**Hand-over after the visit to the grid utility**

The utility is tendering for humanoid robots that inspect its indoor substations and work the switches. It wants one joint for the whole fleet, so that any depot can swap it: a round, hollow-shaft actuator with motor, gearing, sensing and drive in one unit. It will take 1,500 a year.

What it must do:
- 30 N m continuously, and 96 N m for moments when a robot stumbles. 180 degrees a second at 30 N m, turning without end.
- Take a 60 N m tipping moment from the limb.
- Under 1 arc minute of play. It knows the limb's angle at power-up without a homing move.
- On a lost supply or silent bus the limb may sink, but not drop freely.

What it must fit:
- At most 900 g, 80 mm across and 110 mm long, without mating plugs.
- The robot's harness runs through the middle. Its XT30 plug is 11.5 mm over the corners.
- 48 to 54 V, fused at 15 A for each chain of joints. CAN bus. Joints feed one another.
- Fixed link: 50 mm through bore. M2.5 screws on a 65 mm circle at 22.5 degrees, 15 of 16 places used. Midway between places it has pockets 5 mm wide and 2 mm deep.
- Moving link: M3 screws on a 33 mm circle at 20 degrees, 17 of 18 places used, and a 27 mm spigot 3 mm long.

Surroundings: -5 to 40 °C, dusty. No grease may escape, as it would land on switchgear.

The tender scores repair. Wearing parts must be orderable on the open market, and the depots have hand tools only. The price ceiling is 1,400 euros, so our works cost should stay under 950.

We are a turning and milling shop with a small assembly room. We can't cut gear teeth or wind motors.

**Design reasoning**

**Torque against 900 g**

30 N m is 10 kg held at 0.3 m. At 180 degrees a second (3.14 rad/s) it is 94 W. The 96 N m and the mass limit pull against each other, so I settle the ratio first.

With a low ratio of 10 to 1 at 90%, the motor must give 96 / 9 = 10.7 N m. A frameless motor 60 mm across with a 12 mm stack peaks at 1.7 N m and weighs 195 g. Scaled up at the same diameter that is 1,230 g. With a 60 mm air gap, about what an 80 mm shell allows, it is still 1,230 x 42.5 / 60 = 870 g. That spends nearly the whole budget on the motor.

So the ratio is high. Planetary stages would bring play at every mesh. I take a 100 to 1 strain wave gear, bought as a component set because we can't cut teeth. At 70% efficiency the peak asks for 96 / 70 = 1.37 N m. At 0.13 N m per ampere that is 10.5 A, and 30 N m needs 3.3 A.

A size 17 set is rated 31 N m, and 143 N m for a moment. It bears about 70 N m at every start and stop, so the controller must time and count everything above that. Size 20 would remove the worry, but I estimate a joint of about 1,200 g.

Motor beside gear would be 60 + 60 = 120 mm wide, so everything goes on one axis. A housed motor would add its own case and a hollow coupling to the mass, so I take a frameless one that shares its shaft with the gear's cam. From the front come output bearing, gear, motor, encoders and drive.

**Carrying the limb**

The lightest output bearing has its races ground into the output ring. The tender wants wearing parts from stock, so I use a catalogue crossed roller bearing, 30 x 55 x 10 mm. Its rings weigh 120 g, and it needs a nut.

The front flange nips the outer ring through a picked shim by at least 0.04 mm, which I estimate at 7 kN. On a 50 mm mean diameter the ring lifts at 7,000 x 0.050 / 4 = 88 N m of tilt, against 60.

The gear's cup is screwed to the output ring by ten M2.5 screws on 22.4 mm, all that its boss has room for beside four dowels. At 2.6 kN each and a friction of 0.15 they hold 10 x 2,600 x 0.15 x 0.0112 = 44 N m. That fails at the peak. A diamond-coated shim with a friction of 0.5 raises it to 145 N m without play, or 110 with the slackest screws. The dowels have 0.1 mm of room in the boss, so its pilot alone centres the cup. They clock shim and cup, and take a blow beyond the shim's grip.

On the fixed side, sixteen M3 screws hold the gear's toothed ring to a nose on the bearing housing. The nose's neck has a 1.3 mm wall, and the peak shears it at 96,000 / (2π x 24.65² x 1.3) = 19 MPa. From there the torque goes into the link's 15 screws, so the motor housing never carries it. Each link screw needs 96 / 0.0325 / 15 / 0.15 = 1.3 kN of preload. The moving link's 17 M3 screws need 2.3 kN each, so they should be class 10.9 or better.

Output ring and bearing nut are steel. Flange, bearing housing and rotor shaft are 7075, and the motor housing is 6061, turned down to a 1.5 mm wall in three places.

**A rotor around a slow tube**

The harness must not rub on a part at 3,000 rpm. A tube screwed to the output runs through gear and motor, and an encoder carrier continues it to the rear face. The bore is nowhere under 12 mm. The tube clears the rotor shaft by 0.4 mm all round, and a lip seal between them keeps grease from the boards.

The gear pushes on its cam with about 2 x 96 / 0.0432 x 0.07 x tan 20° = 113 N. The front ball bearing takes this, clamped on both rings. The rear one floats under a 25 N wave spring. A warm aluminium shaft grows about 0.02 mm into its bearings, so both have C3 clearance and slide on cold.

**Two angles, one plane**

Two magnet rings lie one inside the other, the inner on the tube and the outer on the rotor. One board with two Hall chips reads both over a 0.4 mm gap. Each ring has 32 pole pairs on its outer track and 31 on its inner one, which gives an absolute angle. With 1.28 mm poles the output's outer track lies at r = 32 x 1.28 / π = 13.04 mm. The chip's two rows are 3.6 mm apart, so its middle sits at 11.24 mm. Optical discs would cost more and dislike dust.

**Drive, leads and heat**

The drive board is a 65 mm ring. Its six MOSFETs press through a soft pad on a finned block in the rear cover. Three phase leads and a thermistor pair come back through a silicone grommet to plugs on the board. Two supply sockets and two bus sockets let joints be chained. Two joints peaking together could draw 22 A and blow the chain's 15 A fuse. So each drive sends its supply current over the CAN bus, and when the sum passes 15 A, all drives of the chain cut theirs in proportion within milliseconds.

The cover's windows leave gaps of 0.4 mm or more round the sockets, which would let dust reach the boards. A foam gasket stuck under the cover's floor closes them. Its holes are 0.4 mm tighter all round than the sockets, because the drive board can shift by 0.25 mm on its screws.

I leave out a brake, since the limb may sink. On a silent bus or lost supply the low-side switches short the windings and damp the fall. Motor heat leaves through the flange into the link, and thermistors turn the current down.

**Made from bar**

At 1,500 a year die-cast housings would still need every seat machined, so a tool saves little. The metal pieces are turned from bar or tube, then drilled and milled. Seats that must share an axis most closely are cut in one chucking, which asks for the tools to reach them in one hold: output bearing and gear seat in the bearing housing, both journals on the shaft. Only the output ring is ground. The grommet is the one moulded piece, and the gasket is cut from foam sheet.

**Closing and opening it**

Eight short flange screws close the gear head, where cup and toothed ring mesh in the open and are checked for run-out. The motor is built as a second unit with the cam on its shaft. It slides over the toothed ring while the rotor is turned by hand, and eight long flange screws hold it. Then come the tube from the front, the encoders, the boards and the cover. For service, four screws free the cover. With boards, both encoder carriers and tube out, the long screws release the motor and open the gear.

**Check**

The model that follows doesn't have the changes that mass, speed and the links' fits may still ask for. These, the open sums below and the utility's answers hold up its release.

- Mass: missed. Fixed parts 650 g, output 195 g and rotor 131 g make 976 g by estimate. The catalogue bearing, its nut and the housing's nose are most of the excess, and I keep them for repair. The utility must be asked which it takes, 976 g or an output bearing that isn't from stock. With the latter the races go into the output ring, at the cost of repair, and the rest of the 76 g must come off other parts.
- Size: met, 70.3 mm over the cover's side pad against 80, and 96 mm long against 110.
- 30 N m continuous at 40 °C: not shown yet. The motor's 0.6 N m covers 30 / 70 = 0.43, and the gear has 31 against 30. But such gears are rated at 2,000 rpm, so its life at 3,000 must be worked out; heat to be tested.
- 96 N m: to be tested. The 11 A peak gives 11 x 0.13 x 70 = 100 N m if the gear reaches its 70%, which cold grease may prevent. If it falls short, the drive must give more; the motor's 1.7 N m allows 13 A. The gear's 70 N m limit for repeated peaks is the weak spot: the utility must say how often a robot stumbles, and the gear's maker how often the gear bears it.
- 180 degrees a second: missed until the motor's maker has said what its amperes are, and then to be tested. If they are peak values, the voltage between leads at 3,000 rpm is 0.13 x 314 / 1.5 x 1.73 = 47 V, which leaves almost nothing at 48 V. Then the maker must wind it with fewer turns, and the amperes, which rise, must be worked out anew.
- Endless turning: met by the joint, which has no stop. A harness through the bore twists, and will set the robot's own limit unless the utility gives it a slip ring.
- Tipping: to be tested; 88 N m estimated.
- Play: to be tested.
- Angle at power-up: met, as 32 and 31 pole pairs line up only once a turn.
- Damped fall: to be tested. On a lost supply only the falling limb feeds the board, so its speed when damping sets in must be worked out.
- Harness plug: met, 12 mm against 11.5.
- Links: met but for the fits. Flange screw heads stand 1.55 mm proud in 2 mm pockets, and the spigot clears the tube's screws by 0.35 mm. The flange's 50 mm step and the output's 27 mm bore are drawn size for size with the links, and need tolerances to suit the utility's.
- Supply and bus: met for one joint, with an 11 A peak under the 15 A fuse. For a chain, missed: the drives share out the 15 A between them to spare the fuse, which costs speed at peak torque, and at 30 N m too if five joints run at full speed together: at an estimated 150 W each, with the losses of gear, motor and drive, they draw 5 x 150 / 48 = 15.6 A. The utility must choose between that loss and shorter chains.
- Grease and -5 °C: to be tested.
- Dust: to be tested. The gear is sealed, and the foam gasket closes the cover's windows round the sockets. With the drive board shifted as far as it goes, it still grips them by 0.4 - 0.25 = 0.15 mm, less the errors in cutting and placing the foam, which need limits.
- Repair: missed in part. Bearings and seals are catalogue types, but the gear's cam and cup are bored and drilled to order. The output bearing is pressed on, and the rear and cover bearings are bonded, so they are hard to change with hand tools. Depots therefore get output ring, shaft with its magnets, and cover as spares with bearings fitted, and shims to set the output bearing's nip anew. The utility must be asked whether a gear set finished to order will do.
- Cost: not costed, and to be worked out against the 950 euros before release. Bar stock, catalogue bearings, Hall encoders and no brake serve it.

design.py (build123d, millimetres) builds the pieces and their assembly, and ends with product, the parts list, where each made piece names the folder of its shop programs. Its other words: bodies: what moves as one, the first standing still; joins: how the copies of a body hold; joints: a tree, each at 0 in the pose drawn; couples: gears, screws, belts and cables; cables: drawn only; order: each copy with the way it comes from, and how far; show: about six seconds of the product at work; stands: false if it is held, hung or bolted down; mounted: what a wall, door or bench holds; part_of: the larger machine; yearly: how many are made in a year; spec: the ratings, loads, sizes and flows of such a product; drives: what moves each axis; unit: two parts of one bought reducer or screw; tolerances: datums, sizes and fits that matter, by piece. Part 1 of 2:

FILE: design.py
"""Every piece is built about the axis z, with z = 0 on its front face and +z toward the rear.
Angles run clockwise from 3 o'clock, seen from the output."""
import math

from build123d import *


OD, LENGTH, BORE = 70, 96, 12
RATIO = 100
EDGE, LEAD = 0.3, 0.5  # broken edges, lead-in chamfers
FIT = 0.02  # play of a pilot, and of a bonded dowel or bearing
REGISTER, LOOSE = 0.01, 0.06  # play of a register that centres gear or encoder, and of a spigot that only seals
JOURNAL, SEAL_GRIP = 0.01, 0.2  # interference of the output bearing on its journal, and of a rubber-cased seal in its seat
M2, M25, M3 = 2, 2.5, 3
PITCH = {M2: 0.4, M25: 0.45, M3: 0.5}
CLEAR = {M2: 2.4, M25: 2.9, M3: 3.4}
FINE_PITCH = 0.5  # of the threads about the axis
RUN_OUT = 1.2  # the core hole goes this far past a blind thread
SINK_D = 4.6  # countersink for ISO 10642 M2
CORD, GLAND_W, GLAND_DEPTH, GLAND_AT = 1, 1.3, 0.8, 0.7  # O-rings and their grooves

# Front flange
STEP_D, STEP_BLEND = 50, 0.4
STEP_H, FLANGE_T, PILOT_L = 2, 2.5, 2.8
RIM_PCD, RIM_N = 65, 16
RIM_PITCH = 360 / RIM_N
SCREW_ANGLES = [RIM_PITCH * (k + 0.5) for k in range(RIM_N)]
SHORT_ANGLES, LONG_ANGLES = SCREW_ANGLES[1::2], SCREW_ANGLES[::2]  # by turns they shut the gear head and hold the motor on it
DOWEL_ANGLE, *MOUNT_ANGLES = [RIM_PITCH * k for k in range(RIM_N)]
MOUNT_DEPTH = 6
RECESS_D, RECESS_DEPTH = 4.7, 0.3
HEAD_D, HEAD_H = 4.4, 1.85  # ISO 14580 M2.5
DOWEL_D, DOWEL_HOLE, SEAL_OD = 3, 3.1, 47
SHORT_SCREW, LONG_SCREW, DOWEL_L = 8, 20, 20
SEAL_W, SEAL_SUNK, SEAL_STOP_D = 4, 0.3, 45

# Output ring and hub
OUTPUT_D, OUTPUT_BORE = 38, 27
OUTPUT_TURN = -22.5
OUTPUT_PCD, OUTPUT_PLACES, OUTPUT_BLANK = 33, 18, 8
OUTPUT_ANGLES = [360 * k / OUTPUT_PLACES for k in range(OUTPUT_PLACES) if k != OUTPUT_BLANK]
HUB_PCD, HUB_PLACES = 22.4, 14
HUB_SCREW_ANGLES, HUB_OPEN_ANGLES, HUB_LEDGE_ANGLES, CUP_PIN_ANGLES = (
    [360 * k / HUB_PLACES for k in places] for places in ((0, 1, 12), (2,), (4, 5, 7, 8, 9, 11), (3, 6, 10, 13)))
CUP_SCREW_ANGLES = sorted(HUB_SCREW_ANGLES + HUB_OPEN_ANGLES + HUB_LEDGE_ANGLES)
HUB_D, MOUTH_R = 26.8, 1
LEDGE_D, LEDGE_CORNER = 24, 0.8  # six of the spare holes keep a ledge on their outer side
OUTPUT_DEPTH, HUB_SEAT = 5.5, 7
HUB_T, LEDGE_T, HUB_SCREW = 1.8, 0.6, 6  # the screw heads leave 3.3 of the bore free for a link's spigot
COLLAR_D, COLLAR_L, COLLAR_GLAND = 17, 8, 4
TUBE_D, SLEEVE_D, TUBE_END_D, TUBE_THREAD = 16.4, 16, 15, 5.5  # the tube steps down to the wear sleeve, and again to M15 x 0.5

# Crossed roller bearing (bore, outside, width) and what clamps its rings
OUTPUT_BEARING, ROLLER_D, ROLLER_PCD = (30, 55, 10), 3.8, 42.1
RACE_BORE, RACE_OD, RACE_W = OUTPUT_BEARING
RACE_SHIM, NIP = (45, RACE_OD, 0.2), 0.04  # picked so that the flange nips the outer ring by 0.04 to 0.09: 7 to 10 kN, for 90 to 130 N m of tilt
NUT_D, NUT_T, NUT_HOLE, NUT_N = 38, 2.5, 2, 6  # M30 x 0.5, tightened to 50 N m with a pin key: 12 kN on the inner ring
NUT_PCD, NUT_ANGLES = (RACE_BORE + NUT_D) / 2, [360 * k / NUT_N for k in range(NUT_N)]
SHOULDER_R, NUT_RELIEF_W, NUT_RELIEF_DEPTH = 0.3, 1.3, 0.4

# Bearing housing
BEARING_HOUSING_L, SPIGOT_L, WAIST_D, NOSE_T = 13, 3, 50.6, 5.5

# Strain wave gear, size 17; its maker bores and drills the cam and the cup's boss to order
SPLINE_OD, SPLINE_BORE, SPLINE_W, SPLINE_PCD, SPLINE_N = 60, 43.3, 6.5, 54, 16
SPLINE_STEP_D, SPLINE_STEP_H = 48, 2.5
SPLINE_ANGLES = [360 * k / SPLINE_N for k in range(SPLINE_N)]
CUP_L, CUP_ID, CUP_WALL, CUP_TEETH_D = 26.5, 41.4, 0.4, 42.9
BOSS_D, BOSS_BORE, BOSS_T, BOSS_SUNK, BOSS_HOLE = 27.2, 17.6, 3.5, 1, 2.7
CLAMP_T, CUP_SCREW, CUP_PIN_D, CUP_PIN_L, CUP_PIN_IN = 2, 10, 3, 8, 4.7
CUP_PIN_HOLE, BOSS_PIN_HOLE = CUP_PIN_D - JOURNAL, 3.1  # the dowels are pressed into the output ring; in the boss they have room, so that its pilot alone centres the cup
FRICTION_SHIM_D, FRICTION_SHIM_T = 26.6, 0.15  # under the boss, from the gear's maker
CAM_D, CAM_W, CAM_WEB, CAM_PCD, CAM_N, CAM_SCREW = 41.2, 6.2, 5.5, 21, 6, 10
CAM_ANGLES = [360 * k / CAM_N for k in range(CAM_N)]

# Frameless motor
STATOR_OD, STATOR_ID, STACK, SLOTS, POLES = 60, 43, 12, 18, 20
WINDING_OD, WINDING_ID, END_TURN = 55.6, 45.6, 4
ROTOR_OD, ROTOR_ID, ROTOR_L = 42, 35, 13
BOND = 0.04  # play of the bonded seats of stator, rotor and magnet rings
KEY_ANGLE, KEY_W, KEY_DEPTH = 90, 2.1, 1.2  # a groove behind one tooth and a pin in the housing turn the leads to their slot

# Ball bearings (bore, outside, width), seal and spring of the shafts
FRONT_BEARING, REAR_BEARING, TUBE_BEARING = (25, 32, 4), (30, 37, 4), (15, 21, 4)
SEAT_CORNER = 0.2  # the largest radius in a seat's corner that lets such a bearing reach its shoulder
STAND_OFF = 0.2  # retainer and cam keep so far off their floors, and clamp the front bearing's rings
INNER_SEAL_OD, INNER_SEAL_W = 22, 3
SLEEVE_WALL, SLEEVE_W, SLEEVE_GRIP, SLEEVE_ROOM = 0.28, 8, 0.04, 18  # the inner seal's track on the tube
SPRING_OD, SPRING_ID, SPRING_T, SPRING_H = 36.6, 33.4, 0.3, 1.3

# Motor housing
SKIN_ID = 67  # the wall is relieved to this wherever it holds nothing
THREAD_ZONE, WALL_T = 8.5, 1.6
SPLINE_PILOT, SPLINE_LAND = 9, 5.5  # a land of the housing is on the circular spline so far before it is home, and leads the cam into the cup
STATOR_LAND, STATOR_RELIEF_W = 3, 4  # the stator is bonded on two lands, over two thirds of its stack
RETAINER_D, RETAINER_BORE, RETAINER_T, RETAINER_PCD = 45, 30, 2, 38
RETAINER_ANGLES = [45 + 90 * k for k in range(4)]
STATOR_STOP_D = 58
SMALL_SCREW, SMALL_DOWEL_D, SMALL_DOWEL_L = 6, 2, 6

# Rotor shaft
SHAFT_BORE, SHAFT_REAR_BORE, SHAFT_RELIEF_D = 17.2, 22.4, 30
FRONT_SHOULDER_D, REAR_SHOULDER_D, ROTOR_COLLAR_D, ROTOR_COLLAR_T = 27.4, 32, 38, 1
CARRIER_PCD = 26.2
CARRIER_ANGLES = [120 * k for k in range(3)]

# Rear plate
PLATE_T, PLATE_PILOT, PLATE_BOSS_D, PLATE_BORE = 2, 1.5, 41, 34
PLATE_LIP_ID = 57.6  # the pilot is a lip, and leaves 1.8 over the end turns
PLATE_PCD = 64.2
PLATE_ANGLES = [67.5 + 90 * k for k in range(4)]
PLATE_DOWEL_ANGLE, PLATE_DOWEL_IN = 202.5, 4.2
POST_PCD, POST_W, POST_ANGLES = 59, 5, (0, 90, 180, 275)  # one post is offset, so that the board fits one way
READER_ANGLE, READER_PCD, READER_SPREAD, READER_POST_D = 225, 51.6, 22, 4.4
READER_ANGLES = [READER_ANGLE - READER_SPREAD, READER_ANGLE + READER_SPREAD]
LEAD_PCD, LEAD_SLOT_W, LEAD_SLOT = 52, 6, (293, 328)  # the slot lets the phase plug through
PROBE_LEAD_ANGLE, *PHASE_LEAD_ANGLES = LEAD_ANGLES = [LEAD_SLOT[0] + 7 * k for k in range(4)]
GROMMET_GRIP, GROMMET_LIP, GROMMET_SLIT = 0.4, 0.8, 0.6
BOARD_SCREW = 5

# Encoders
MOTOR_RING, OUTPUT_RING, RING_T = (31, 44), (17, 30), 1  # bore and outside of the magnet rings
MOTOR_CARRIER_D, CARRIER_HUB_D, CARRIER_BORE, CARRIER_WEB, CARRIER_PILOT, CARRIER_LIP = 45.6, 33, 20, 2, 1.5, 0.5
SPRING_ROOM, DISC_ROOM = 1.2, 0.5  # a chamfer keeps the motor's carrier off the wave spring; both carriers' discs run so far clear
OUTPUT_CARRIER_HUB_D, OUTPUT_CARRIER_PILOT, OUTPUT_CARRIER_THREAD, THREAD_RELIEF_W = 18, 4.5, 4, 1.5
ENCODER_SHIM = (TUBE_END_D, 21, 0.5)  # picked by a depth gauge from the encoder board's posts to the tube's shoulder
KEY_SLOT_W, KEY_SLOT_DEPTH = 2, 0.8  # a tube key in four slots tightens the output's carrier to 3 N m
SENSOR_H, SENSOR_GAP = 0.9, 0.4
POLE_PAIRS = 32  # on each ring's outer track, the master; its inner track, the nonius, has one pair fewer
OUTPUT_POLE, OUTPUT_ROW_SPACING, OUTPUT_SENSOR_W = 1.28, 3.6, 5  # iC-MU: width of a master pole, distance between its two Hall rows, case
MOTOR_POLE, MOTOR_ROW_SPACING, MOTOR_SENSOR_W = 2, 4, 7  # the same of the iC-MU200
OUTPUT_MASTER_R, MOTOR_MASTER_R = (round(POLE_PAIRS * pole / math.pi, 2) for pole in (OUTPUT_POLE, MOTOR_POLE))
# A chip's middle lies between its ring's tracks: its outer Hall row is over the master, its inner row over the nonius
OUTPUT_SENSOR_R, MOTOR_SENSOR_R = OUTPUT_MASTER_R - OUTPUT_ROW_SPACING / 2, MOTOR_MASTER_R - MOTOR_ROW_SPACING / 2

# Boards and what stands on them
READER_T, READER_BORE, READER_D, READER_SPAN, READER_NECK = 1, 15.8, 57, 29, 12
READER_HOLE, DRIVE_HOLE = 2.2, 2.5  # the drive board floats on its screws, and follows the board connector
DRIVE_T, DRIVE_D, DRIVE_BORE = 1.6, 65, 17
BOARD_GAP, LINK_R = 3.1, 23.5  # Hirose DF12, stacked 3 high
LINK_HEADER, LINK_RECEPTACLE, LINK_TONGUE = (3.8, 4.7, 2.3), (3.6, 4.6, 0.7), (2.6, 3.5, 1.5)
LEAD_NOTCH_D, LEAD_NOTCH = 44, (289, 338)
FET_W, FET_H = 3.3, 1
BRIDGE_X, HIGH_Y, LOW_Y = (-9, 0, 9), 24.6, 20.4
PAD_W, PAD_T, PAD_SQUEEZE = 23, 2, 0.5
SOCKET_X = (-15.6, -23.6)  # supply and bus have a plug each, and either passes the bore
SOCKET_Y, SOCKET, SOCKET_PITCH, SOCKET_HOLE = -5, (5.2, 10.2, 10.7), 5, 1.8  # XT30, 11.5 over its corners
BUS_Y, BUS_SOCKET, BUS_GUARD = 3, (5.9, 3.5, 9.8), (5.2, 2.85)  # Molex Nano-Fit, with the guard of its latch
BUS_PITCH, BUS_HOLE, BUS_PEG_Y, BUS_PEG_HOLE = 2.5, 1.2, 1.34, 1.3
PHASE_X, PHASE_Y, PHASE_PITCH, PHASE_HOLE = 18.5, 14, 3.5, 1.9  # MR30
PHASE_BODY, PHASE_SETBACK, PHASE_PLUG_L = (11.5, 9, 5.2), 4.2, 7
PHASE_PEG_X, PHASE_PEG_Y, PHASE_PEG_HOLE = 6.5, -10, 1
PHASE_WIRE, PHASE_BEND, PLUG_GRIP = 1.5, 5, 0.04
LEAD_ARCH = 1.5  # a lead rises so many of its diameters over its plug
PROBE_AT, PROBE_BODY, PROBE_PLUG_L, PROBE_WIRE = (10, -13), (4, 4.2, 2.9), 2, 0.6  # JST SH for the winding's thermistor
PHASE_LEADS = [PHASE_X + k * PHASE_PITCH for k in (-1, 0, 1)]

# Rear cover
SIDE_PAD_H, SIDE_PAD, SIDE_PAD_BLEND = 0.3, (150, 190), 6  # the low pad on the left side
COVER_T, COVER_BOSS_D, COVER_BORE = 1.5, 24, 19
COVER_ANGLES = (45, 135, 230, 322)  # no two spaces are alike, so that the cover screws on one way only
COLUMN_D, FLUTE_W, COVER_CORNER, COVER_GRIP = 7.6, 5.2, 3.2, 5
SINK_Y, FIN_SLOT_W, FIN_PITCH, FIN_N, FIN_DEPTH = 18.6, 3.2, 4.8, 7, 6.5  # heat sink over the MOSFETs
WINDOW_PLAY, WINDOW_CORNER = 0.4, 1.1
GASKET_T, GASKET_GRIP, GASKET_RIM = 2, 0.4, 2  # foam round the sockets; it grips them by more than the drive board floats

# Stations along the axis, from the output face
Z_FLANGE = 0.5
Z_RIM = Z_FLANGE + STEP_H
Z_BEARING_HOUSING = Z_RIM + FLANGE_T
Z_RACE_SHIM = Z_BEARING_HOUSING + PILOT_L
Z_RACE = Z_RACE_SHIM + RACE_SHIM[2]
Z_NUT = Z_RACE + RACE_W
Z_HUB = HUB_SEAT - HUB_T
Z_CUP = Z_NUT + NUT_T - BOSS_SUNK
Z_CUP_SEAT = Z_CUP - FRICTION_SHIM_T
Z_CLAMP = Z_CUP + BOSS_T
Z_HOUSING = Z_BEARING_HOUSING + BEARING_HOUSING_L
Z_CUP_END = Z_CUP + CUP_L
Z_SPLINE = Z_CUP_END - SPLINE_W
Z_SHAFT = Z_SPLINE + CAM_WEB + STAND_OFF
Z_RETAINER = Z_CUP_END + 1.2
Z_FRONT_BEARING = Z_RETAINER + RETAINER_T
Z_WALL = Z_FRONT_BEARING + STAND_OFF
Z_INNER_SEAL = 54
Z_SLEEVE = Z_INNER_SEAL - 0.5
Z_STACK = 56
Z_ROTOR = Z_STACK - (ROTOR_L - STACK) / 2
Z_KEY = Z_STACK + STACK - 3
Z_TUBE_STEP, Z_TUBE_END = 64.5, 74.3
Z_OUTPUT_CARRIER = Z_TUBE_STEP + ENCODER_SHIM[2]
Z_REAR_BEARING = 69.3
Z_SPRING = Z_REAR_BEARING + REAR_BEARING[2]
Z_PLATE_RIM = Z_SHAFT_END = Z_SPRING + 0.5
Z_COVER = Z_PLATE_RIM + PLATE_T
Z_RINGS = Z_COVER + DISC_ROOM + 1
Z_READER = Z_RINGS + RING_T + SENSOR_GAP + SENSOR_H
Z_DRIVE = Z_READER + READER_T + BOARD_GAP
Z_PARTS = Z_DRIVE + DRIVE_T
Z_SINK = Z_PARTS + FET_H + PAD_T - PAD_SQUEEZE
Z_COVER_SCREW = Z_PLATE_RIM - COVER_GRIP + LONG_SCREW
Z_TUBE_BEARING = LENGTH - 1 - TUBE_BEARING[2]

UP = (Align.CENTER, Align.CENTER, Align.MIN)
DOWN = (Align.CENTER, Align.CENTER, Align.MAX)


def polar(d, angle):
    return d / 2 * math.cos(math.radians(angle)), d / 2 * math.sin(math.radians(angle))


def circle_of(d, angles, z=0):
    return [(*polar(d, a), z) for a in angles]


def chamfered(corners):
    """The points (diameter, z) of a turned outline; a third number chamfers that corner."""
    points = []
    for before, (d, z, *size), after in zip(corners[-1:] + corners, corners, corners[1:] + corners[:1]):
        for other in (before, after) if size else ():
            share = size[0] / math.hypot((other[0] - d) / 2, other[1] - z)
            points.append((d + (other[0] - d) * share, z + (other[1] - z) * share))
        if not size:
            points.append((d, z))
    return points


def half_section(corners):
    """The sketch that a turned piece is revolved from."""
    with BuildSketch(Plane.XZ) as sketch:
        with BuildLine():
            Polyline([(d / 2, z) for d, z in dict.fromkeys(chamfered(corners))], close=True)
        make_face()
    return sketch.sketch


def groove(top_d, floor_d, z, width):
    """The sketch of a square groove, outside or inside."""
    return half_section([(top_d, z), (floor_d, z), (floor_d, z + width), (top_d, z + width)])


def blind_hole(d, depth, core, core_depth):
    """A hole along +z, threaded or reamed to depth, with its drilled core and the drill's point beyond."""
    with BuildPart(mode=Mode.PRIVATE) as hole:
        revolve(half_section([(0, 0), (d, 0), (d, depth), (core, depth), (core, core_depth), (0, core_depth + 0.3 * core)]), Axis.Z)
    return hole.part


def blind_thread(size, depth):
    return blind_hole(size, depth, size - PITCH[size], depth + RUN_OUT)


def blind_seat(d, depth):
    return blind_hole(d, depth, round(d - 0.2, 1), depth + 0.6)


def sector(inner_d, outer_d, first, last):
    """The sketch of a ring's sector between two angles."""
    middle = (first + last) / 2
    with BuildSketch(mode=Mode.PRIVATE) as sketch:
        with BuildLine():
            for d in (inner_d, outer_d):
                ThreePointArc(polar(d, first), polar(d, middle), polar(d, last))
            for a in (first, last):
                Line(polar(inner_d, a), polar(outer_d, a))
        make_face()
    return sketch.sketch


# ---------------------------------------------------------------- output side

FLANGE_L = Z_RACE_SHIM - Z_FLANGE + NIP
FLANGE_BACK = STEP_H + FLANGE_T
FLANGE_SECTION = [
    (SEAL_OD, 0, EDGE), (STEP_D, 0, EDGE), (STEP_D, STEP_H), (OD, STEP_H, EDGE), (OD, FLANGE_BACK, EDGE),
    (RACE_OD - LOOSE, FLANGE_BACK), (RACE_OD - LOOSE, FLANGE_L, EDGE), (SPLINE_STEP_D, FLANGE_L, EDGE), (SPLINE_STEP_D, FLANGE_L - 1.5),
    (SEAL_STOP_D, FLANGE_L - 1.5), (SEAL_STOP_D, SEAL_SUNK + SEAL_W), (SEAL_OD, SEAL_SUNK + SEAL_W)]
FLANGE_GLAND = (RACE_OD, RACE_OD - 2 * GLAND_DEPTH, FLANGE_BACK + GLAND_AT, GLAND_W)


def make_front_flange():
    with BuildPart() as flange:
        revolve(half_section(FLANGE_SECTION), Axis.Z)
        fillet(flange.edges().filter_by(GeomType.CIRCLE).filter_by_position(Axis.Z, STEP_H, STEP_H).sort_by(SortBy.RADIUS)[0], STEP_BLEND)
        revolve(groove(*FLANGE_GLAND), Axis.Z, mode=Mode.SUBTRACT)
        with Locations(circle_of(RIM_PCD, SCREW_ANGLES + MOUNT_ANGLES)):
            Hole(CLEAR[M25] / 2)
        with Locations(polar(RIM_PCD, DOWEL_ANGLE)):
            Hole(DOWEL_HOLE / 2)
        with Locations(circle_of(RIM_PCD, SCREW_ANGLES, STEP_H)):
            Cylinder(RECESS_D / 2, RECESS_DEPTH, align=UP, mode=Mode.SUBTRACT)
    return flange.part


RACE_DEPTH, NOSE_END = Z_NUT - Z_BEARING_HOUSING, Z_SPLINE - Z_BEARING_HOUSING
SPIGOT_D, SPIGOT_END = SPLINE_OD - LOOSE, BEARING_HOUSING_L + SPIGOT_L
BEARING_HOUSING_SECTION = [
    (RACE_OD, 0, LEAD), (OD, 0, EDGE), (OD, BEARING_HOUSING_L, EDGE), (SPIGOT_D, BEARING_HOUSING_L),
    (SPIGOT_D, NOSE_END, LEAD), (SPLINE_STEP_D, NOSE_END, EDGE), (SPLINE_STEP_D, RACE_DEPTH), (RACE_OD, RACE_DEPTH)]
SPIGOT_GLAND = (SPLINE_OD, SPLINE_OD - 2 * GLAND_DEPTH, BEARING_HOUSING_L + GLAND_AT, GLAND_W)
WAIST = (SPLINE_OD, WAIST_D, SPIGOT_END, NOSE_END - NOSE_T - SPIGOT_END)
SHORT_THREAD = SHORT_SCREW - FLANGE_T + RECESS_DEPTH + 0.8


def make_bearing_housing():
    """Centres the output bearing and, in its nose, the circular spline; the gear's torque goes through it straight to the mounting screws."""
    with BuildPart() as housing:
        revolve(half_section(BEARING_HOUSING_SECTION), Axis.Z)
        for relief in (SPIGOT_GLAND, WAIST):
            revolve(groove(*relief), Axis.Z, mode=Mode.SUBTRACT)
        with Locations(circle_of(RIM_PCD, LONG_ANGLES)):
            Hole(CLEAR[M25] / 2)
        with Locations(circle_of(RIM_PCD, SHORT_ANGLES)):
            add(blind_thread(M25, SHORT_THREAD), mode=Mode.SUBTRACT)
        with Locations(circle_of(RIM_PCD, MOUNT_ANGLES)):
            add(blind_thread(M25, MOUNT_DEPTH), mode=Mode.SUBTRACT)
        with Locations(polar(RIM_PCD, DOWEL_ANGLE)):
            Hole((DOWEL_D + FIT) / 2)
        with Locations(circle_of(SPLINE_PCD, SPLINE_ANGLES, NOSE_END)):
            Cylinder(M3 / 2, NOSE_T, align=DOWN, mode=Mode.SUBTRACT)
    return housing.part


RACE_JOURNAL, JOURNAL_END, OUTPUT_L = RACE_BORE + JOURNAL, Z_NUT - NUT_RELIEF_W, Z_NUT + NUT_T
OUTPUT_SECTION = [
    (OUTPUT_BORE, 0, 0.4), (OUTPUT_D, 0, EDGE), (OUTPUT_D, Z_RACE, EDGE), (RACE_JOURNAL, Z_RACE), (RACE_JOURNAL, JOURNAL_END), (RACE_BORE, Z_NUT),
    (RACE_BORE, OUTPUT_L, EDGE), (BOSS_D, OUTPUT_L, EDGE), (BOSS_D, Z_CUP_SEAT), (COLLAR_D, Z_CUP_SEAT, EDGE), (COLLAR_D, HUB_SEAT, LEAD), (OUTPUT_BORE, HUB_SEAT)]
NUT_RELIEF = (RACE_JOURNAL, RACE_BORE - 2 * NUT_RELIEF_DEPTH, JOURNAL_END, NUT_RELIEF_W)
CUP_PIN_SEAT, CUP_PIN_CORE = CUP_PIN_IN + EDGE, CUP_PIN_D - 0.2


def make_output_ring():
    """The output face, the seal's track, the bearing's journal and the flexspline's seat in one piece."""
    with BuildPart() as ring:
        revolve(half_section(OUTPUT_SECTION), Axis.Z)
        fillet(ring.edges().filter_by(GeomType.CIRCLE).filter_by_position(Axis.Z, Z_RACE, Z_RACE).sort_by(SortBy.RADIUS)[0], SHOULDER_R)
        revolve(groove(*NUT_RELIEF), Axis.Z, mode=Mode.SUBTRACT)
        with Locations(circle_of(OUTPUT_PCD, OUTPUT_ANGLES)):
            add(blind_thread(M3, OUTPUT_DEPTH), mode=Mode.SUBTRACT)
        with Locations(circle_of(HUB_PCD, CUP_SCREW_ANGLES)):
            Hole(M25 / 2)
        with Locations(circle_of(HUB_PCD, CUP_PIN_ANGLES, Z_CUP_SEAT)):
            CounterBoreHole(CUP_PIN_CORE / 2, CUP_PIN_HOLE / 2, CUP_PIN_SEAT)  # the core goes through: it vents the seat, and lets a punch drive the dowel out
    return ring.part


NUT_SECTION = [(RACE_BORE, 0, 0.1), (NUT_D, 0, EDGE), (NUT_D, NUT_T), (RACE_BORE, NUT_T)]


def make_bearing_nut():
    with BuildPart() as nut:
        revolve(half_section(NUT_SECTION), Axis.Z)
        with Locations(circle_of(NUT_PCD, NUT_ANGLES)):
            Hole(NUT_HOLE / 2)
    return nut.part


CLAMP_SECTION = [(BOSS_BORE, 0, EDGE), (BOSS_D, 0, LEAD), (BOSS_D, CLAMP_T), (BOSS_BORE, CLAMP_T)]


def make_cup_clamp_ring():
    """Spreads the screws' load on the flexspline's boss and shuts the dowels in; its chamfer keeps clear of the flexing diaphragm."""
    with BuildPart() as ring:
        revolve(half_section(CLAMP_SECTION), Axis.Z)
        with Locations(circle_of(HUB_PCD, CUP_SCREW_ANGLES)):
            Hole(BOSS_HOLE / 2)
    return ring.part


SLEEVE_STOP, TUBE_STEP, HUB_L = (z - Z_HUB for z in (Z_SLEEVE, Z_TUBE_STEP, Z_TUBE_END))
COLLAR_END = HUB_T + COLLAR_L
HUB_SECTION = [
    (BORE, 0), (HUB_D, 0, 0.1), (HUB_D, HUB_T, EDGE), (COLLAR_D - FIT, HUB_T), (COLLAR_D - FIT, COLLAR_END - 1), (TUBE_D, COLLAR_END),
    (TUBE_D, SLEEVE_STOP), (SLEEVE_D, SLEEVE_STOP), (SLEEVE_D, SLEEVE_STOP + SLEEVE_W + 1), (SLEEVE_D - 2 * SLEEVE_GRIP, TUBE_STEP),
    (TUBE_END_D, TUBE_STEP), (TUBE_END_D, HUB_L, EDGE), (BORE, HUB_L, LEAD)]
HUB_GLAND = (COLLAR_D, COLLAR_D - 2 * GLAND_DEPTH, HUB_T + COLLAR_GLAND, GLAND_W)


def ledge_window():
    """What stays open of a spare hole beside its ledge, at 3 o'clock."""
    with BuildSketch(mode=Mode.PRIVATE) as window:
        with Locations((HUB_PCD / 2, 0)):
            Circle(CLEAR[M25] / 2 - 0.05)
        Circle(LEDGE_D / 2, mode=Mode.INTERSECT)
        fillet(window.vertices().filter_by(lambda v: abs(v.Y) > 0.5), LEDGE_CORNER)  # the cutter's radius
    return window.sketch


def make_hub():
    """The hub with its centre tube, which guides the robot's cables and takes the output's angle to the rear encoder."""
    with BuildPart() as hub:
        revolve(half_section(HUB_SECTION), Axis.Z)
        fillet(hub.edges().filter_by(GeomType.CIRCLE).group_by(Axis.Z)[0].sort_by(SortBy.RADIUS)[0], MOUTH_R)
        revolve(groove(*HUB_GLAND), Axis.Z, mode=Mode.SUBTRACT)
        with Locations(circle_of(HUB_PCD, HUB_SCREW_ANGLES + HUB_OPEN_ANGLES)):
            Cylinder(CLEAR[M25] / 2, HUB_T, align=UP, mode=Mode.SUBTRACT)
        with Locations(circle_of(HUB_PCD, HUB_LEDGE_ANGLES)):
            Cylinder(CLEAR[M25] / 2, HUB_T - LEDGE_T, align=UP, mode=Mode.SUBTRACT)
        for angle in HUB_LEDGE_ANGLES:
            extrude(ledge_window().rotate(Axis.Z, angle), HUB_T, dir=(0, 0, 1), mode=Mode.SUBTRACT)
    return hub.part


# ---------------------------------------------------------------- motor side

HOUSING_L, SPLINE_BACK, WALL, STATOR_SEAT, KEY_AT = (z - Z_HOUSING for z in (Z_PLATE_RIM, Z_CUP_END, Z_WALL, Z_STACK, Z_KEY))
FRONT_STOP = WALL - STAND_OFF + FRONT_BEARING[2]
WALL_BOSS_D, WALL_BOSS = RETAINER_PCD + 5, FRONT_STOP + 0.8
MOTOR_HOUSING_SECTION = [
    (SPLINE_OD, 0, LEAD), (OD, 0, EDGE), (OD, HOUSING_L, EDGE), (STATOR_OD + BOND, HOUSING_L, LEAD), (STATOR_OD + BOND, STATOR_SEAT),
    (STATOR_STOP_D, STATOR_SEAT), (STATOR_STOP_D, WALL_BOSS), (RETAINER_BORE, WALL_BOSS),
    (RETAINER_BORE, FRONT_STOP), (FRONT_BEARING[1], FRONT_STOP), (FRONT_BEARING[1], WALL, EDGE), (SPLINE_OD, WALL)]
GEAR_RELIEF = (SPLINE_OD, SKIN_ID, THREAD_ZONE, SPLINE_BACK - SPLINE_PILOT - THREAD_ZONE)
LAND_END = SPLINE_BACK - SPLINE_PILOT + SPLINE_LAND
SCREW_HEAD_RELIEF = (SPLINE_OD, SKIN_ID, LAND_END, WALL - LEAD - LAND_END)
STATOR_RELIEF = (STATOR_OD, SKIN_ID, STATOR_SEAT + STATOR_LAND, STATOR_RELIEF_W)
END_TURN_ROOM = (WALL_BOSS_D, STATOR_STOP_D, WALL + WALL_T, WALL_BOSS - WALL - WALL_T)
FLANGE_THREAD, COVER_THREAD, PLATE_THREAD = 5.6, COVER_GRIP + 0.8, SMALL_SCREW - PLATE_T + 0.8


def make_motor_housing():
    """One tube over gear and motor. It centres on the circular spline; the wall behind that carries the front bearing."""
    with BuildPart() as housing:
        revolve(half_section(MOTOR_HOUSING_SECTION), Axis.Z)
        for relief in (GEAR_RELIEF, SCREW_HEAD_RELIEF, STATOR_RELIEF, END_TURN_ROOM):
            revolve(groove(*relief), Axis.Z, mode=Mode.SUBTRACT)
        with Locations(circle_of(RIM_PCD, LONG_ANGLES)):
            add(blind_thread(M25, FLANGE_THREAD), mode=Mode.SUBTRACT)
        with Locations(polar(RIM_PCD, DOWEL_ANGLE)):
            add(blind_hole(DOWEL_HOLE, FLANGE_THREAD, DOWEL_HOLE, FLANGE_THREAD), mode=Mode.SUBTRACT)
        with Locations(circle_of(RETAINER_PCD, RETAINER_ANGLES)):
            Hole(M2 / 2)
        with Locations(Location((0, 0, KEY_AT), (0, 0, KEY_ANGLE))):
            Cylinder((SMALL_DOWEL_D + FIT) / 2, OD, rotation=(0, 90, 0), align=UP, mode=Mode.SUBTRACT)
        with Locations(circle_of(RIM_PCD, COVER_ANGLES, HOUSING_L)):
            add(blind_thread(M25, COVER_THREAD), rotation=(180, 0, 0), mode=Mode.SUBTRACT)
        with Locations(circle_of(PLATE_PCD, PLATE_ANGLES, HOUSING_L)):
            add(blind_thread(M2, PLATE_THREAD), rotation=(180, 0, 0), mode=Mode.SUBTRACT)
        with Locations(circle_of(RIM_PCD, [PLATE_DOWEL_ANGLE], HOUSING_L)):
            add(blind_seat(SMALL_DOWEL_D + FIT, PLATE_DOWEL_IN + EDGE), rotation=(180, 0, 0), mode=Mode.SUBTRACT)
    return housing.part


RETAINER_SECTION = [(RETAINER_BORE, 0), (RETAINER_D, 0), (RETAINER_D, RETAINER_T, EDGE), (RETAINER_BORE, RETAINER_T, 0.2)]


def make_bearing_retainer():
    with BuildPart() as ring:
        revolve(half_section(RETAINER_SECTION), Axis.Z)
        with Locations([Location(p, (180, 0, 0)) for p in circle_of(RETAINER_PCD, RETAINER_ANGLES)]):
            CounterSinkHole(CLEAR[M2] / 2, SINK_D / 2, counter_sink_angle=90)
    return ring.part


SHAFT_L, FRONT_SHOULDER, ROTOR_SEAT, REAR_SHOULDER, SEAL_SEAT = (
    z - Z_SHAFT for z in (Z_SHAFT_END, Z_FRONT_BEARING + FRONT_BEARING[2], Z_ROTOR, Z_REAR_BEARING, Z_INNER_SEAL))
# The warm aluminium shaft grows into its thin bearings, so both slide on cold: the cam clamps the front one, and the rear one is bonded
FRONT_JOURNAL, REAR_JOURNAL = FRONT_BEARING[0] - REGISTER, REAR_BEARING[0] - FIT
SHAFT_SECTION = [
    (SHAFT_BORE, 0, EDGE), (FRONT_JOURNAL, 0, EDGE), (FRONT_JOURNAL, FRONT_SHOULDER), (FRONT_SHOULDER_D, FRONT_SHOULDER),
    (FRONT_SHOULDER_D, ROTOR_SEAT - ROTOR_COLLAR_T), (ROTOR_COLLAR_D, ROTOR_SEAT - ROTOR_COLLAR_T, EDGE), (ROTOR_COLLAR_D, ROTOR_SEAT),
    (ROTOR_ID - BOND, ROTOR_SEAT), (ROTOR_ID - BOND, ROTOR_SEAT + ROTOR_L, EDGE), (REAR_SHOULDER_D, ROTOR_SEAT + ROTOR_L),
    (REAR_SHOULDER_D, REAR_SHOULDER), (REAR_JOURNAL, REAR_SHOULDER), (REAR_JOURNAL, SHAFT_L, EDGE), (SHAFT_REAR_BORE, SHAFT_L, EDGE),
    (SHAFT_REAR_BORE, SEAL_SEAT + INNER_SEAL_W + 0.6), (INNER_SEAL_OD, SEAL_SEAT + INNER_SEAL_W), (INNER_SEAL_OD, SEAL_SEAT),
    (SLEEVE_ROOM, SEAL_SEAT), (SLEEVE_ROOM, SEAL_SEAT - 1), (SHAFT_BORE, SEAL_SEAT - 1)]
SHAFT_RELIEF = (SHAFT_REAR_BORE, SHAFT_RELIEF_D, ROTOR_SEAT + 2.5, 8.5)
CAM_THREAD, CARRIER_THREAD = CAM_SCREW - CAM_WEB + 0.8, SMALL_SCREW - CARRIER_WEB + 0.8


def make_rotor_shaft():
    with BuildPart() as shaft:
        revolve(half_section(SHAFT_SECTION), Axis.Z)
        revolve(groove(*SHAFT_RELIEF), Axis.Z, mode=Mode.SUBTRACT)
        with Locations(circle_of(CAM_PCD, CAM_ANGLES)):
            add(blind_thread(M2, CAM_THREAD), mode=Mode.SUBTRACT)
        with Locations(circle_of(CARRIER_PCD, CARRIER_ANGLES, SHAFT_L)):
            add(blind_thread(M2, CARRIER_THREAD), rotation=(180, 0, 0), mode=Mode.SUBTRACT)
    return shaft.part


PLATE_RIM, PLATE_BACK, READER_POST, DRIVE_POST = (z - Z_REAR_BEARING for z in (Z_PLATE_RIM, Z_COVER, Z_READER, Z_DRIVE))
SPRING_SEAT = REAR_BEARING[2] + SPRING_H
PLATE_SECTION = [
    (REAR_BEARING[1], 0, EDGE), (PLATE_BOSS_D, 0, EDGE), (PLATE_BOSS_D, PLATE_RIM - PLATE_PILOT), (STATOR_OD + BOND - FIT, PLATE_RIM - PLATE_PILOT, EDGE),
    (STATOR_OD + BOND - FIT, PLATE_RIM), (OD, PLATE_RIM, EDGE), (OD, PLATE_BACK, EDGE), (PLATE_BORE, PLATE_BACK), (PLATE_BORE, SPRING_SEAT),
    (REAR_BEARING[1], SPRING_SEAT)]
WINDING_ROOM = (PLATE_BOSS_D, PLATE_LIP_ID, PLATE_RIM - PLATE_PILOT, PLATE_PILOT)
POST_PILOT_D = SKIN_ID - 2 * FIT
POST_THREAD = BOARD_SCREW - DRIVE_T + 1.3


def lead_slot(width):
    with BuildSketch(mode=Mode.PRIVATE) as slot:
        SlotArc(Edge.make_circle(LEAD_PCD / 2, start_angle=LEAD_SLOT[0], end_angle=LEAD_SLOT[1]), width)
    return slot.sketch


def make_rear_plate():
    """Carries the rear bearing and both boards. The outer faces of its four posts centre the cover."""
    with BuildPart() as plate:
        with BuildSketch(Plane.XY.offset(PLATE_BACK)):
            for angle in POST_ANGLES:
                with Locations(polar(POST_PCD + POST_W, angle)):
                    SlotCenterToCenter(POST_W, POST_W, rotation=angle)
        extrude(amount=DRIVE_POST - PLATE_BACK)
        revolve(half_section([(0, 0), (POST_PILOT_D, 0), (POST_PILOT_D, DRIVE_POST, LEAD), (0, DRIVE_POST)]), Axis.Z, mode=Mode.INTERSECT)
        revolve(half_section(PLATE_SECTION), Axis.Z)
        revolve(groove(*WINDING_ROOM), Axis.Z, mode=Mode.SUBTRACT)
        with Locations(circle_of(READER_PCD, READER_ANGLES, PLATE_BACK)):
            Cylinder(READER_POST_D / 2, READER_POST - PLATE_BACK, align=UP)
        with Locations(circle_of(POST_PCD, POST_ANGLES, DRIVE_POST)):
            add(blind_thread(M2, POST_THREAD), rotation=(180, 0, 0), mode=Mode.SUBTRACT)
        with Locations(circle_of(READER_PCD, READER_ANGLES)):
            Hole(M2 / 2)
        with Locations(circle_of(PLATE_PCD, PLATE_ANGLES, PLATE_BACK)):
            CounterSinkHole(CLEAR[M2] / 2, SINK_D / 2, counter_sink_angle=90)
        with Locations(circle_of(RIM_PCD, COVER_ANGLES)):
            Hole(CLEAR[M25] / 2)
        with Locations(polar(RIM_PCD, PLATE_DOWEL_ANGLE)):
            Hole((SMALL_DOWEL_D + 0.1) / 2)
        extrude(lead_slot(LEAD_SLOT_W), PLATE_BACK, dir=(0, 0, 1), mode=Mode.SUBTRACT)
        extrude(Pos(0, 0, PLATE_BACK) * lead_slot(LEAD_SLOT_W + 2 * GROMMET_LIP), GROMMET_LIP, dir=(0, 0, -1), mode=Mode.SUBTRACT)
    return plate.part


def make_lead_grommet():
    """Clips over the leads by its slits once the plate is on, and grips them in the slot; a column of the cover holds its lip down."""
    with BuildPart() as grommet:
        extrude(lead_slot(LEAD_SLOT_W + GROMMET_GRIP), PLATE_T, dir=(0, 0, 1))
        chamfer(grommet.edges().group_by(Axis.Z)[0], LEAD)
        extrude(Pos(0, 0, PLATE_T) * lead_slot(LEAD_SLOT_W + 2 * GROMMET_LIP), GROMMET_LIP, dir=(0, 0, -1))
        with BuildSketch():
            for angle in LEAD_ANGLES:
                with Locations(Location(polar(LEAD_PCD, angle), angle)):
                    Circle(PHASE_WIRE / 2)
                    Rectangle(LEAD_SLOT_W, GROMMET_SLIT, align=(Align.MIN, Align.CENTER))
        extrude(amount=PLATE_T, mode=Mode.SUBTRACT)
    return grommet.part


Z_MOTOR_CARRIER = Z_SHAFT_END - CARRIER_PILOT
CARRIER_BACK, MOTOR_RING_SEAT = CARRIER_PILOT + CARRIER_WEB, Z_RINGS - Z_MOTOR_CARRIER
MOTOR_CARRIER_SECTION = [
    (CARRIER_BORE, 0), (SHAFT_REAR_BORE - FIT, 0, EDGE), (SHAFT_REAR_BORE - FIT, CARRIER_PILOT), (CARRIER_HUB_D, CARRIER_PILOT, SPRING_ROOM),
    (CARRIER_HUB_D, CARRIER_BACK + DISC_ROOM), (MOTOR_CARRIER_D, CARRIER_BACK + DISC_ROOM, 0.2), (MOTOR_CARRIER_D, MOTOR_RING_SEAT + CARRIER_LIP),
    (MOTOR_RING[1] + BOND, MOTOR_RING_SEAT + CARRIER_LIP), (MOTOR_RING[1] + BOND, MOTOR_RING_SEAT), (MOTOR_RING[0] + 0.4, MOTOR_RING_SEAT),
    (MOTOR_RING[0] + 0.4, CARRIER_BACK), (CARRIER_BORE, CARRIER_BACK)]


def make_motor_encoder_carrier():
    with BuildPart() as carrier:
        revolve(half_section(MOTOR_CARRIER_SECTION), Axis.Z)
        with Locations(circle_of(CARRIER_PCD, CARRIER_ANGLES, CARRIER_BACK)):
            CounterSinkHole(CLEAR[M2] / 2, SINK_D / 2, counter_sink_angle=90)
    return carrier.part


OUTPUT_DISC, OUTPUT_RING_SEAT, OUTPUT_CARRIER_L = (z - Z_OUTPUT_CARRIER for z in (Z_SHAFT_END + CARRIER_WEB + DISC_ROOM, Z_RINGS, LENGTH))
THREAD_END = OUTPUT_CARRIER_PILOT + OUTPUT_CARRIER_THREAD
OUTPUT_CARRIER_SECTION = [
    (TUBE_END_D + REGISTER, 0, EDGE), (OUTPUT_CARRIER_HUB_D, 0, EDGE), (OUTPUT_CARRIER_HUB_D, OUTPUT_DISC), (OUTPUT_RING[1], OUTPUT_DISC), (OUTPUT_RING[1], OUTPUT_RING_SEAT),
    (OUTPUT_RING[0] - BOND, OUTPUT_RING_SEAT), (OUTPUT_RING[0] - BOND, OUTPUT_RING_SEAT + RING_T, EDGE), (TUBE_BEARING[0] - FIT, OUTPUT_RING_SEAT + RING_T),
    (TUBE_BEARING[0] - FIT, OUTPUT_CARRIER_L, EDGE), (BORE, OUTPUT_CARRIER_L, LEAD), (BORE, THREAD_END + THREAD_RELIEF_W, LEAD),
    (TUBE_END_D, THREAD_END + THREAD_RELIEF_W), (TUBE_END_D, OUTPUT_CARRIER_PILOT), (TUBE_END_D + REGISTER, OUTPUT_CARRIER_PILOT)]
THREAD_RELIEF = (TUBE_END_D - FINE_PITCH, TUBE_END_D + 0.4, THREAD_END, THREAD_RELIEF_W)


def make_output_encoder_carrier():
    """Screws tight against the tube's shoulder, and carries the bore on through the boards to the cover's bearing."""
    with BuildPart() as carrier:
        revolve(half_section(OUTPUT_CARRIER_SECTION), Axis.Z)
        revolve(groove(*THREAD_RELIEF), Axis.Z, mode=Mode.SUBTRACT)
        with Locations((0, 0, OUTPUT_CARRIER_L)), PolarLocations((BORE + TUBE_END_D) / 4, 4):
            Box(2 * KEY_SLOT_W, KEY_SLOT_W, KEY_SLOT_DEPTH, align=DOWN, mode=Mode.SUBTRACT)
    return carrier.part


COVER_L, SINK_FACE, TUBE_SEAT, FLUTE_FLOOR = (z - Z_COVER for z in (LENGTH, Z_SINK, Z_TUBE_BEARING, Z_COVER_SCREW))
COVER_FLOOR, TUBE_STOP = COVER_L - COVER_T, TUBE_SEAT + TUBE_BEARING[2]
COVER_BLANK_D = OD + 2 * SIDE_PAD_H
COVER_BLANK = [(0, 0), (COVER_BLANK_D, 0, EDGE + SIDE_PAD_H), (COVER_BLANK_D, COVER_L, LEAD + SIDE_PAD_H), (0, COVER_L)]
COVER_SEAT = [(TUBE_BEARING[1] + 2 * EDGE, TUBE_SEAT), (TUBE_BEARING[1] + FIT, TUBE_SEAT + EDGE), (TUBE_BEARING[1] + FIT, TUBE_STOP),
              (COVER_BORE, TUBE_STOP), (COVER_BORE, COVER_L - EDGE), (COVER_BORE + 2 * EDGE, COVER_L)]
FIN_X = [FIN_PITCH * (k - (FIN_N - 1) / 2) for k in range(FIN_N)]
FIN_Y = SINK_Y + COVER_T + FIN_SLOT_W / 2
WINDOW_Y = (SOCKET_Y - SOCKET[1] / 2 - WINDOW_PLAY, BUS_Y + BUS_SOCKET[1] / 2 + BUS_GUARD[1] + WINDOW_PLAY)


def cover_outline():
    """Round, but for the side pad, which runs out in a blend at each end."""
    with BuildSketch(mode=Mode.PRIVATE) as outline:
        Circle(OD / 2 + SIDE_PAD_BLEND)
        add(sector(OD, 2 * OD, SIDE_PAD[1], SIDE_PAD[0] + 360), mode=Mode.SUBTRACT)
        with Locations(circle_of(OD + 2 * SIDE_PAD_BLEND, SIDE_PAD)):
            Circle(SIDE_PAD_BLEND, mode=Mode.SUBTRACT)
    return outline.sketch

def cover_room(below_sink=False):
    """The outline of the cover's hollow: round the four screw columns, and in its depth short of the heat sink."""
    with BuildSketch(mode=Mode.PRIVATE) as room:
        with PolarLocations(0, 1, COVER_ANGLES[0]):
            Circle(SKIN_ID / 2)
        with Locations(circle_of(RIM_PCD, COVER_ANGLES)):
            Circle(COLUMN_D / 2, mode=Mode.SUBTRACT)
        if below_sink:
            with Locations((0, SINK_Y)):
                Rectangle(OD, OD, align=(Align.CENTER, Align.MIN), mode=Mode.SUBTRACT)
        fillet(room.vertices().filter_by(lambda v: math.hypot(v.X, v.Y) > SKIN_ID / 2 - 0.01), COVER_CORNER)
    return room.sketch


def cover_window(x):
    with BuildSketch(mode=Mode.PRIVATE) as window:
        with Locations((x, sum(WINDOW_Y) / 2)):
            RectangleRounded(BUS_SOCKET[0] + 2 * WINDOW_PLAY, WINDOW_Y[1] - WINDOW_Y[0], WINDOW_CORNER)
    return window.sketch


def make_rear_cover():
    with BuildPart() as cover:
        revolve(half_section(COVER_BLANK), Axis.Z)
        extrude(cover_outline(), COVER_L, dir=(0, 0, 1), mode=Mode.INTERSECT)
        extrude(cover_room(), SINK_FACE, dir=(0, 0, 1), mode=Mode.SUBTRACT)
        extrude(cover_room(below_sink=True), COVER_FLOOR, dir=(0, 0, 1), mode=Mode.SUBTRACT)
        with Locations((0, 0, TUBE_SEAT)):
            Cylinder(COVER_BOSS_D / 2, COVER_FLOOR - TUBE_SEAT, align=UP)
        revolve(half_section([(0, TUBE_SEAT), *COVER_SEAT, (0, COVER_L)]), Axis.Z, mode=Mode.SUBTRACT)
        with Locations(circle_of(RIM_PCD, COVER_ANGLES)):
            Hole(CLEAR[M25] / 2)
        with BuildSketch(Plane.XY.offset(FLUTE_FLOOR)):
            for angle in COVER_ANGLES:
                with Locations(polar(RIM_PCD + FLUTE_W, angle)):
                    SlotCenterToCenter(FLUTE_W, FLUTE_W, rotation=angle)
        extrude(amount=COVER_L - FLUTE_FLOOR, mode=Mode.SUBTRACT)
        with BuildSketch(Plane.XY.offset(COVER_L)):
            with Locations([(x, FIN_Y + OD / 4) for x in FIN_X]):
                SlotCenterToCenter(OD / 2, FIN_SLOT_W, rotation=90)
        extrude(amount=-FIN_DEPTH, mode=Mode.SUBTRACT)
        with BuildSketch(Plane.XY.offset(COVER_FLOOR)):
            add([cover_window(x) for x in SOCKET_X])
        extrude(amount=COVER_T, mode=Mode.SUBTRACT)
    return cover.part


def make_socket_gasket():
    """Sticks under the cover's floor, beside the bearing's boss, and closes the windows round the sockets."""
    holes = [offset(outline, -GASKET_GRIP) for outline in (supply_outline(), bus_outline())]
    with BuildPart() as gasket:
        with BuildSketch():
            with Locations((sum(SOCKET_X) / 2, sum(WINDOW_Y) / 2)):
                Rectangle(SOCKET_X[0] - SOCKET_X[1] + BUS_SOCKET[0] + 2 * (WINDOW_PLAY + GASKET_RIM), WINDOW_Y[1] - WINDOW_Y[0] + 2 * GASKET_RIM)
            Circle(COVER_BOSS_D / 2, mode=Mode.SUBTRACT)
            add([Pos(x, 0) * hole for x in SOCKET_X for hole in holes], mode=Mode.SUBTRACT)
        extrude(amount=GASKET_T)
    return gasket.part


# ---------------------------------------------------------------- boards

def encoder_board_outline():
    with BuildSketch(mode=Mode.PRIVATE) as outline:
        add(sector(READER_BORE, READER_D, -READER_SPAN, READER_SPAN))
        with Locations((READER_D / 4, 0)):
            Rectangle(READER_D / 3, READER_NECK)
        Circle(READER_BORE / 2, mode=Mode.SUBTRACT)
        fillet(outline.vertices().filter_by(lambda v: abs(v.Y) > READER_NECK / 2 - 1), 1)
    return outline.sketch


def make_encoder_board():
    with BuildPart() as board:
        extrude(encoder_board_outline(), READER_T, dir=(0, 0, 1))
        with Locations(circle_of(READER_PCD, (-READER_SPREAD, READER_SPREAD))):
            Hole(READER_HOLE / 2)
    return board.part


def drive_board_outline():
    with BuildSketch(mode=Mode.PRIVATE) as outline:
        Circle(DRIVE_D / 2)
        with Locations(circle_of(RIM_PCD + 4, COVER_ANGLES)):
            Circle(COLUMN_D / 2 + 2.8, mode=Mode.SUBTRACT)
        lead_notch = sector(LEAD_NOTCH_D, OD, *LEAD_NOTCH)
        add(lead_notch.face().fillet_2d(1, lead_notch.vertices()), mode=Mode.SUBTRACT)
        Circle(DRIVE_BORE / 2, mode=Mode.SUBTRACT)
    return outline.sketch


SOCKET_PINS = [((0, SOCKET_Y + k * SOCKET_PITCH / 2), SOCKET_HOLE) for k in (-1, 1)]
BUS_PINS = [((k * BUS_PITCH / 2, BUS_Y), BUS_HOLE) for k in (-1, 1)] + [((0, BUS_Y + BUS_PEG_Y), BUS_PEG_HOLE)]
PHASE_PINS = [((k * PHASE_PITCH, 0), PHASE_HOLE) for k in (-1, 0, 1)] + [((k * PHASE_PEG_X, PHASE_PEG_Y), PHASE_PEG_HOLE) for k in (-1, 1)]


def make_drive_board():
    with BuildPart() as board:
        extrude(drive_board_outline(), DRIVE_T, dir=(0, 0, 1))
        with Locations(circle_of(POST_PCD, POST_ANGLES)):
            Hole(DRIVE_HOLE / 2)
        for places, pins in (([(x, 0) for x in SOCKET_X], SOCKET_PINS + BUS_PINS), ([(PHASE_X, PHASE_Y)], PHASE_PINS)):
            for pin, hole in pins:
                with Locations(places), Locations(pin):
                    Hole(hole / 2)
    return board.part


# ---------------------------------------------------------------- bought parts

def make_plain_ring(bore, outside, width, edge=0.2):
    with BuildPart() as ring:
        revolve(half_section([(bore, 0, edge), (outside, 0, edge), (outside, width, edge), (bore, width, edge)]), Axis.Z)
    return ring.part


def make_pin(d, length, edge=EDGE):
    with BuildPart() as pin:
        Cylinder(d / 2, length, align=UP)
        chamfer(pin.edges().filter_by(GeomType.CIRCLE), edge)
    return pin.part


def make_shim(bore, outside, thickness):
    """DIN 988."""
    with BuildPart() as shim:
        Cylinder((outside - 0.1) / 2, thickness, align=UP)
        Hole((bore + 0.05) / 2)
    return shim.part


VEE, RACE_GAP = ROLLER_D / math.sqrt(2), 0.6  # half the diagonal of the rollers' square track; the gap between the rings


def make_roller_inner():
    with BuildPart() as ring:
        land, middle, flank = ROLLER_PCD - RACE_GAP, RACE_W / 2, VEE - 0.03
        revolve(half_section([(RACE_BORE, 0, LEAD), (land, 0), (land, middle - flank), (ROLLER_PCD, middle - flank), (ROLLER_PCD + 2 * flank, middle),
                              (ROLLER_PCD, middle + flank), (land, middle + flank), (land, RACE_W), (RACE_BORE, RACE_W, LEAD)]), Axis.Z)
    return ring.part


def make_roller_outer():
    with BuildPart() as ring:
        land, middle, flank = ROLLER_PCD + RACE_GAP, RACE_W / 2, VEE - RACE_GAP / 2
        revolve(half_section([(land, 0), (RACE_OD, 0, LEAD), (RACE_OD, RACE_W, LEAD), (land, RACE_W),
                              (land, middle + flank), (ROLLER_PCD + 2 * VEE, middle), (land, middle - flank)]), Axis.Z)
    return ring.part


def make_o_ring(bore):
    with BuildPart() as ring:
        Torus((bore + CORD) / 2, CORD / 2)
    return ring.part


def make_lip_seal(shaft, outside, width):
    """Closed face at z = 0; the lip points to +z."""
    with BuildPart() as seal:
        rise = outside - shaft
        revolve(half_section([(shaft + 0.2, 0), (outside + SEAL_GRIP, 0, EDGE), (outside + SEAL_GRIP, width, EDGE), (outside - 0.25 * rise, width), (outside - 0.25 * rise, 0.3 * width),
                              (shaft + 0.4 * rise, 0.3 * width), (shaft + 0.4 * rise, 0.9 * width), (shaft + 0.2 * rise, 0.9 * width), (shaft - 0.2, 0.7 * width),
                              (shaft + 0.15 * rise, 0.3 * width), (shaft + 0.2, 0.15 * width)]), Axis.Z)
    return seal.part


def make_wear_sleeve():
    with BuildPart() as sleeve:
        bore, outside = SLEEVE_D - SLEEVE_GRIP, SLEEVE_D + 2 * SLEEVE_WALL
        revolve(half_section([(bore, 0), (outside, 0), (outside, SLEEVE_W - 0.6), (SLEEVE_D + 0.1, SLEEVE_W), (bore, SLEEVE_W)]), Axis.Z)
    return sleeve.part


def make_bearing_inner(bore, outside, width):
    with BuildPart() as ring:
        third = (outside - bore) / 3
        add(make_plain_ring(bore, bore + third, width))
        with Locations((0, 0, width / 2)):
            Torus((bore + outside) / 4, 0.4 * third + 0.02, mode=Mode.SUBTRACT)
    return ring.part


def make_bearing_outer(bore, outside, width):
    """The outer ring with its seals, which lie a little below its faces."""
    with BuildPart() as ring:
        third = (outside - bore) / 3
        inner, outer = bore + third + 0.1, outside - third
        revolve(half_section([(inner, EDGE), (outer, EDGE), (outer, 0), (outside, 0, EDGE), (outside, width, EDGE), (outer, width), (outer, width - EDGE), (inner, width - EDGE)]), Axis.Z)
        with Locations((0, 0, width / 2)):
            Torus((bore + outside) / 4, 0.4 * third)
    return ring.part


def make_wave_spring():
    with BuildPart() as spring:
        wave = (SPRING_H - SPRING_T) / 2
        rims = [Edge.make_spline([(*polar(d, a), wave + wave * math.cos(math.radians(4 * a))) for a in range(0, 360, 9)], periodic=True) for d in (SPRING_ID, SPRING_OD)]
        extrude(Face.make_surface_from_curves(*rims), SPRING_T, dir=(0, 0, 1))
    return spring.part


def make_six_lobe_screw(length):
    """ISO 14580 M2.5 with a T8 socket."""
    with BuildPart() as screw:
        Cylinder(HEAD_D / 2, HEAD_H, align=UP)
        fillet(screw.edges().sort_by(Axis.Z)[-1], 0.5)
        Cylinder(M25 / 2, length, align=DOWN)
        chamfer(screw.edges().sort_by(Axis.Z)[0], EDGE)
        with BuildSketch(Plane.XY.offset(HEAD_H)):
            Circle(1.2)
            with PolarLocations(1.3, 6):
                Circle(0.44, mode=Mode.SUBTRACT)
        extrude(amount=-1, mode=Mode.SUBTRACT)
        revolve(half_section([(0, HEAD_H), (2.7, HEAD_H), (0, HEAD_H - 0.8)]), Axis.Z, mode=Mode.SUBTRACT)  # the socket's countersunk mouth
    return screw.part


def make_cap_screw(size, length):
    """ISO 4762."""
    head, key = {M2: (3.8, 1.5), M25: (4.5, 2), M3: (5.5, 2.5)}[size]
    with BuildPart() as screw:
        Cylinder(head / 2, size, align=UP)
        Cylinder(size / 2, length, align=DOWN)
        ends = screw.edges().filter_by(GeomType.CIRCLE).sort_by(Axis.Z)
        chamfer([ends[0], ends[-1]], size / 10)
        with BuildSketch(Plane.XY.offset(size)):
            RegularPolygon(key / 2, 6, major_radius=False)
        extrude(amount=-0.55 * size, mode=Mode.SUBTRACT)
    return screw.part


def make_countersunk_screw():
    """ISO 10642 M2."""
    with BuildPart() as screw:
        revolve(half_section([(0, 0), (4.48, 0), (M2, -1.24), (M2, -SMALL_SCREW, 0.2), (0, -SMALL_SCREW)]), Axis.Z)
        with BuildSketch():
            RegularPolygon(0.65, 6, major_radius=False)
        extrude(amount=-0.9, mode=Mode.SUBTRACT)
    return screw.part


def make_board_screw():
    """ISO 7045 M2."""
    with BuildPart() as screw:
        revolve(half_section([(0, 1.6), (2.4, 1.6), (4, 0.7), (4, 0), (M2, 0), (M2, -BOARD_SCREW, 0.2), (0, -BOARD_SCREW)]), Axis.Z)
        with BuildSketch(Plane.XY.offset(1.6)):
            Rectangle(2, 0.5)
            Rectangle(0.5, 2)
        extrude(amount=-0.9, mode=Mode.SUBTRACT)
    return screw.part
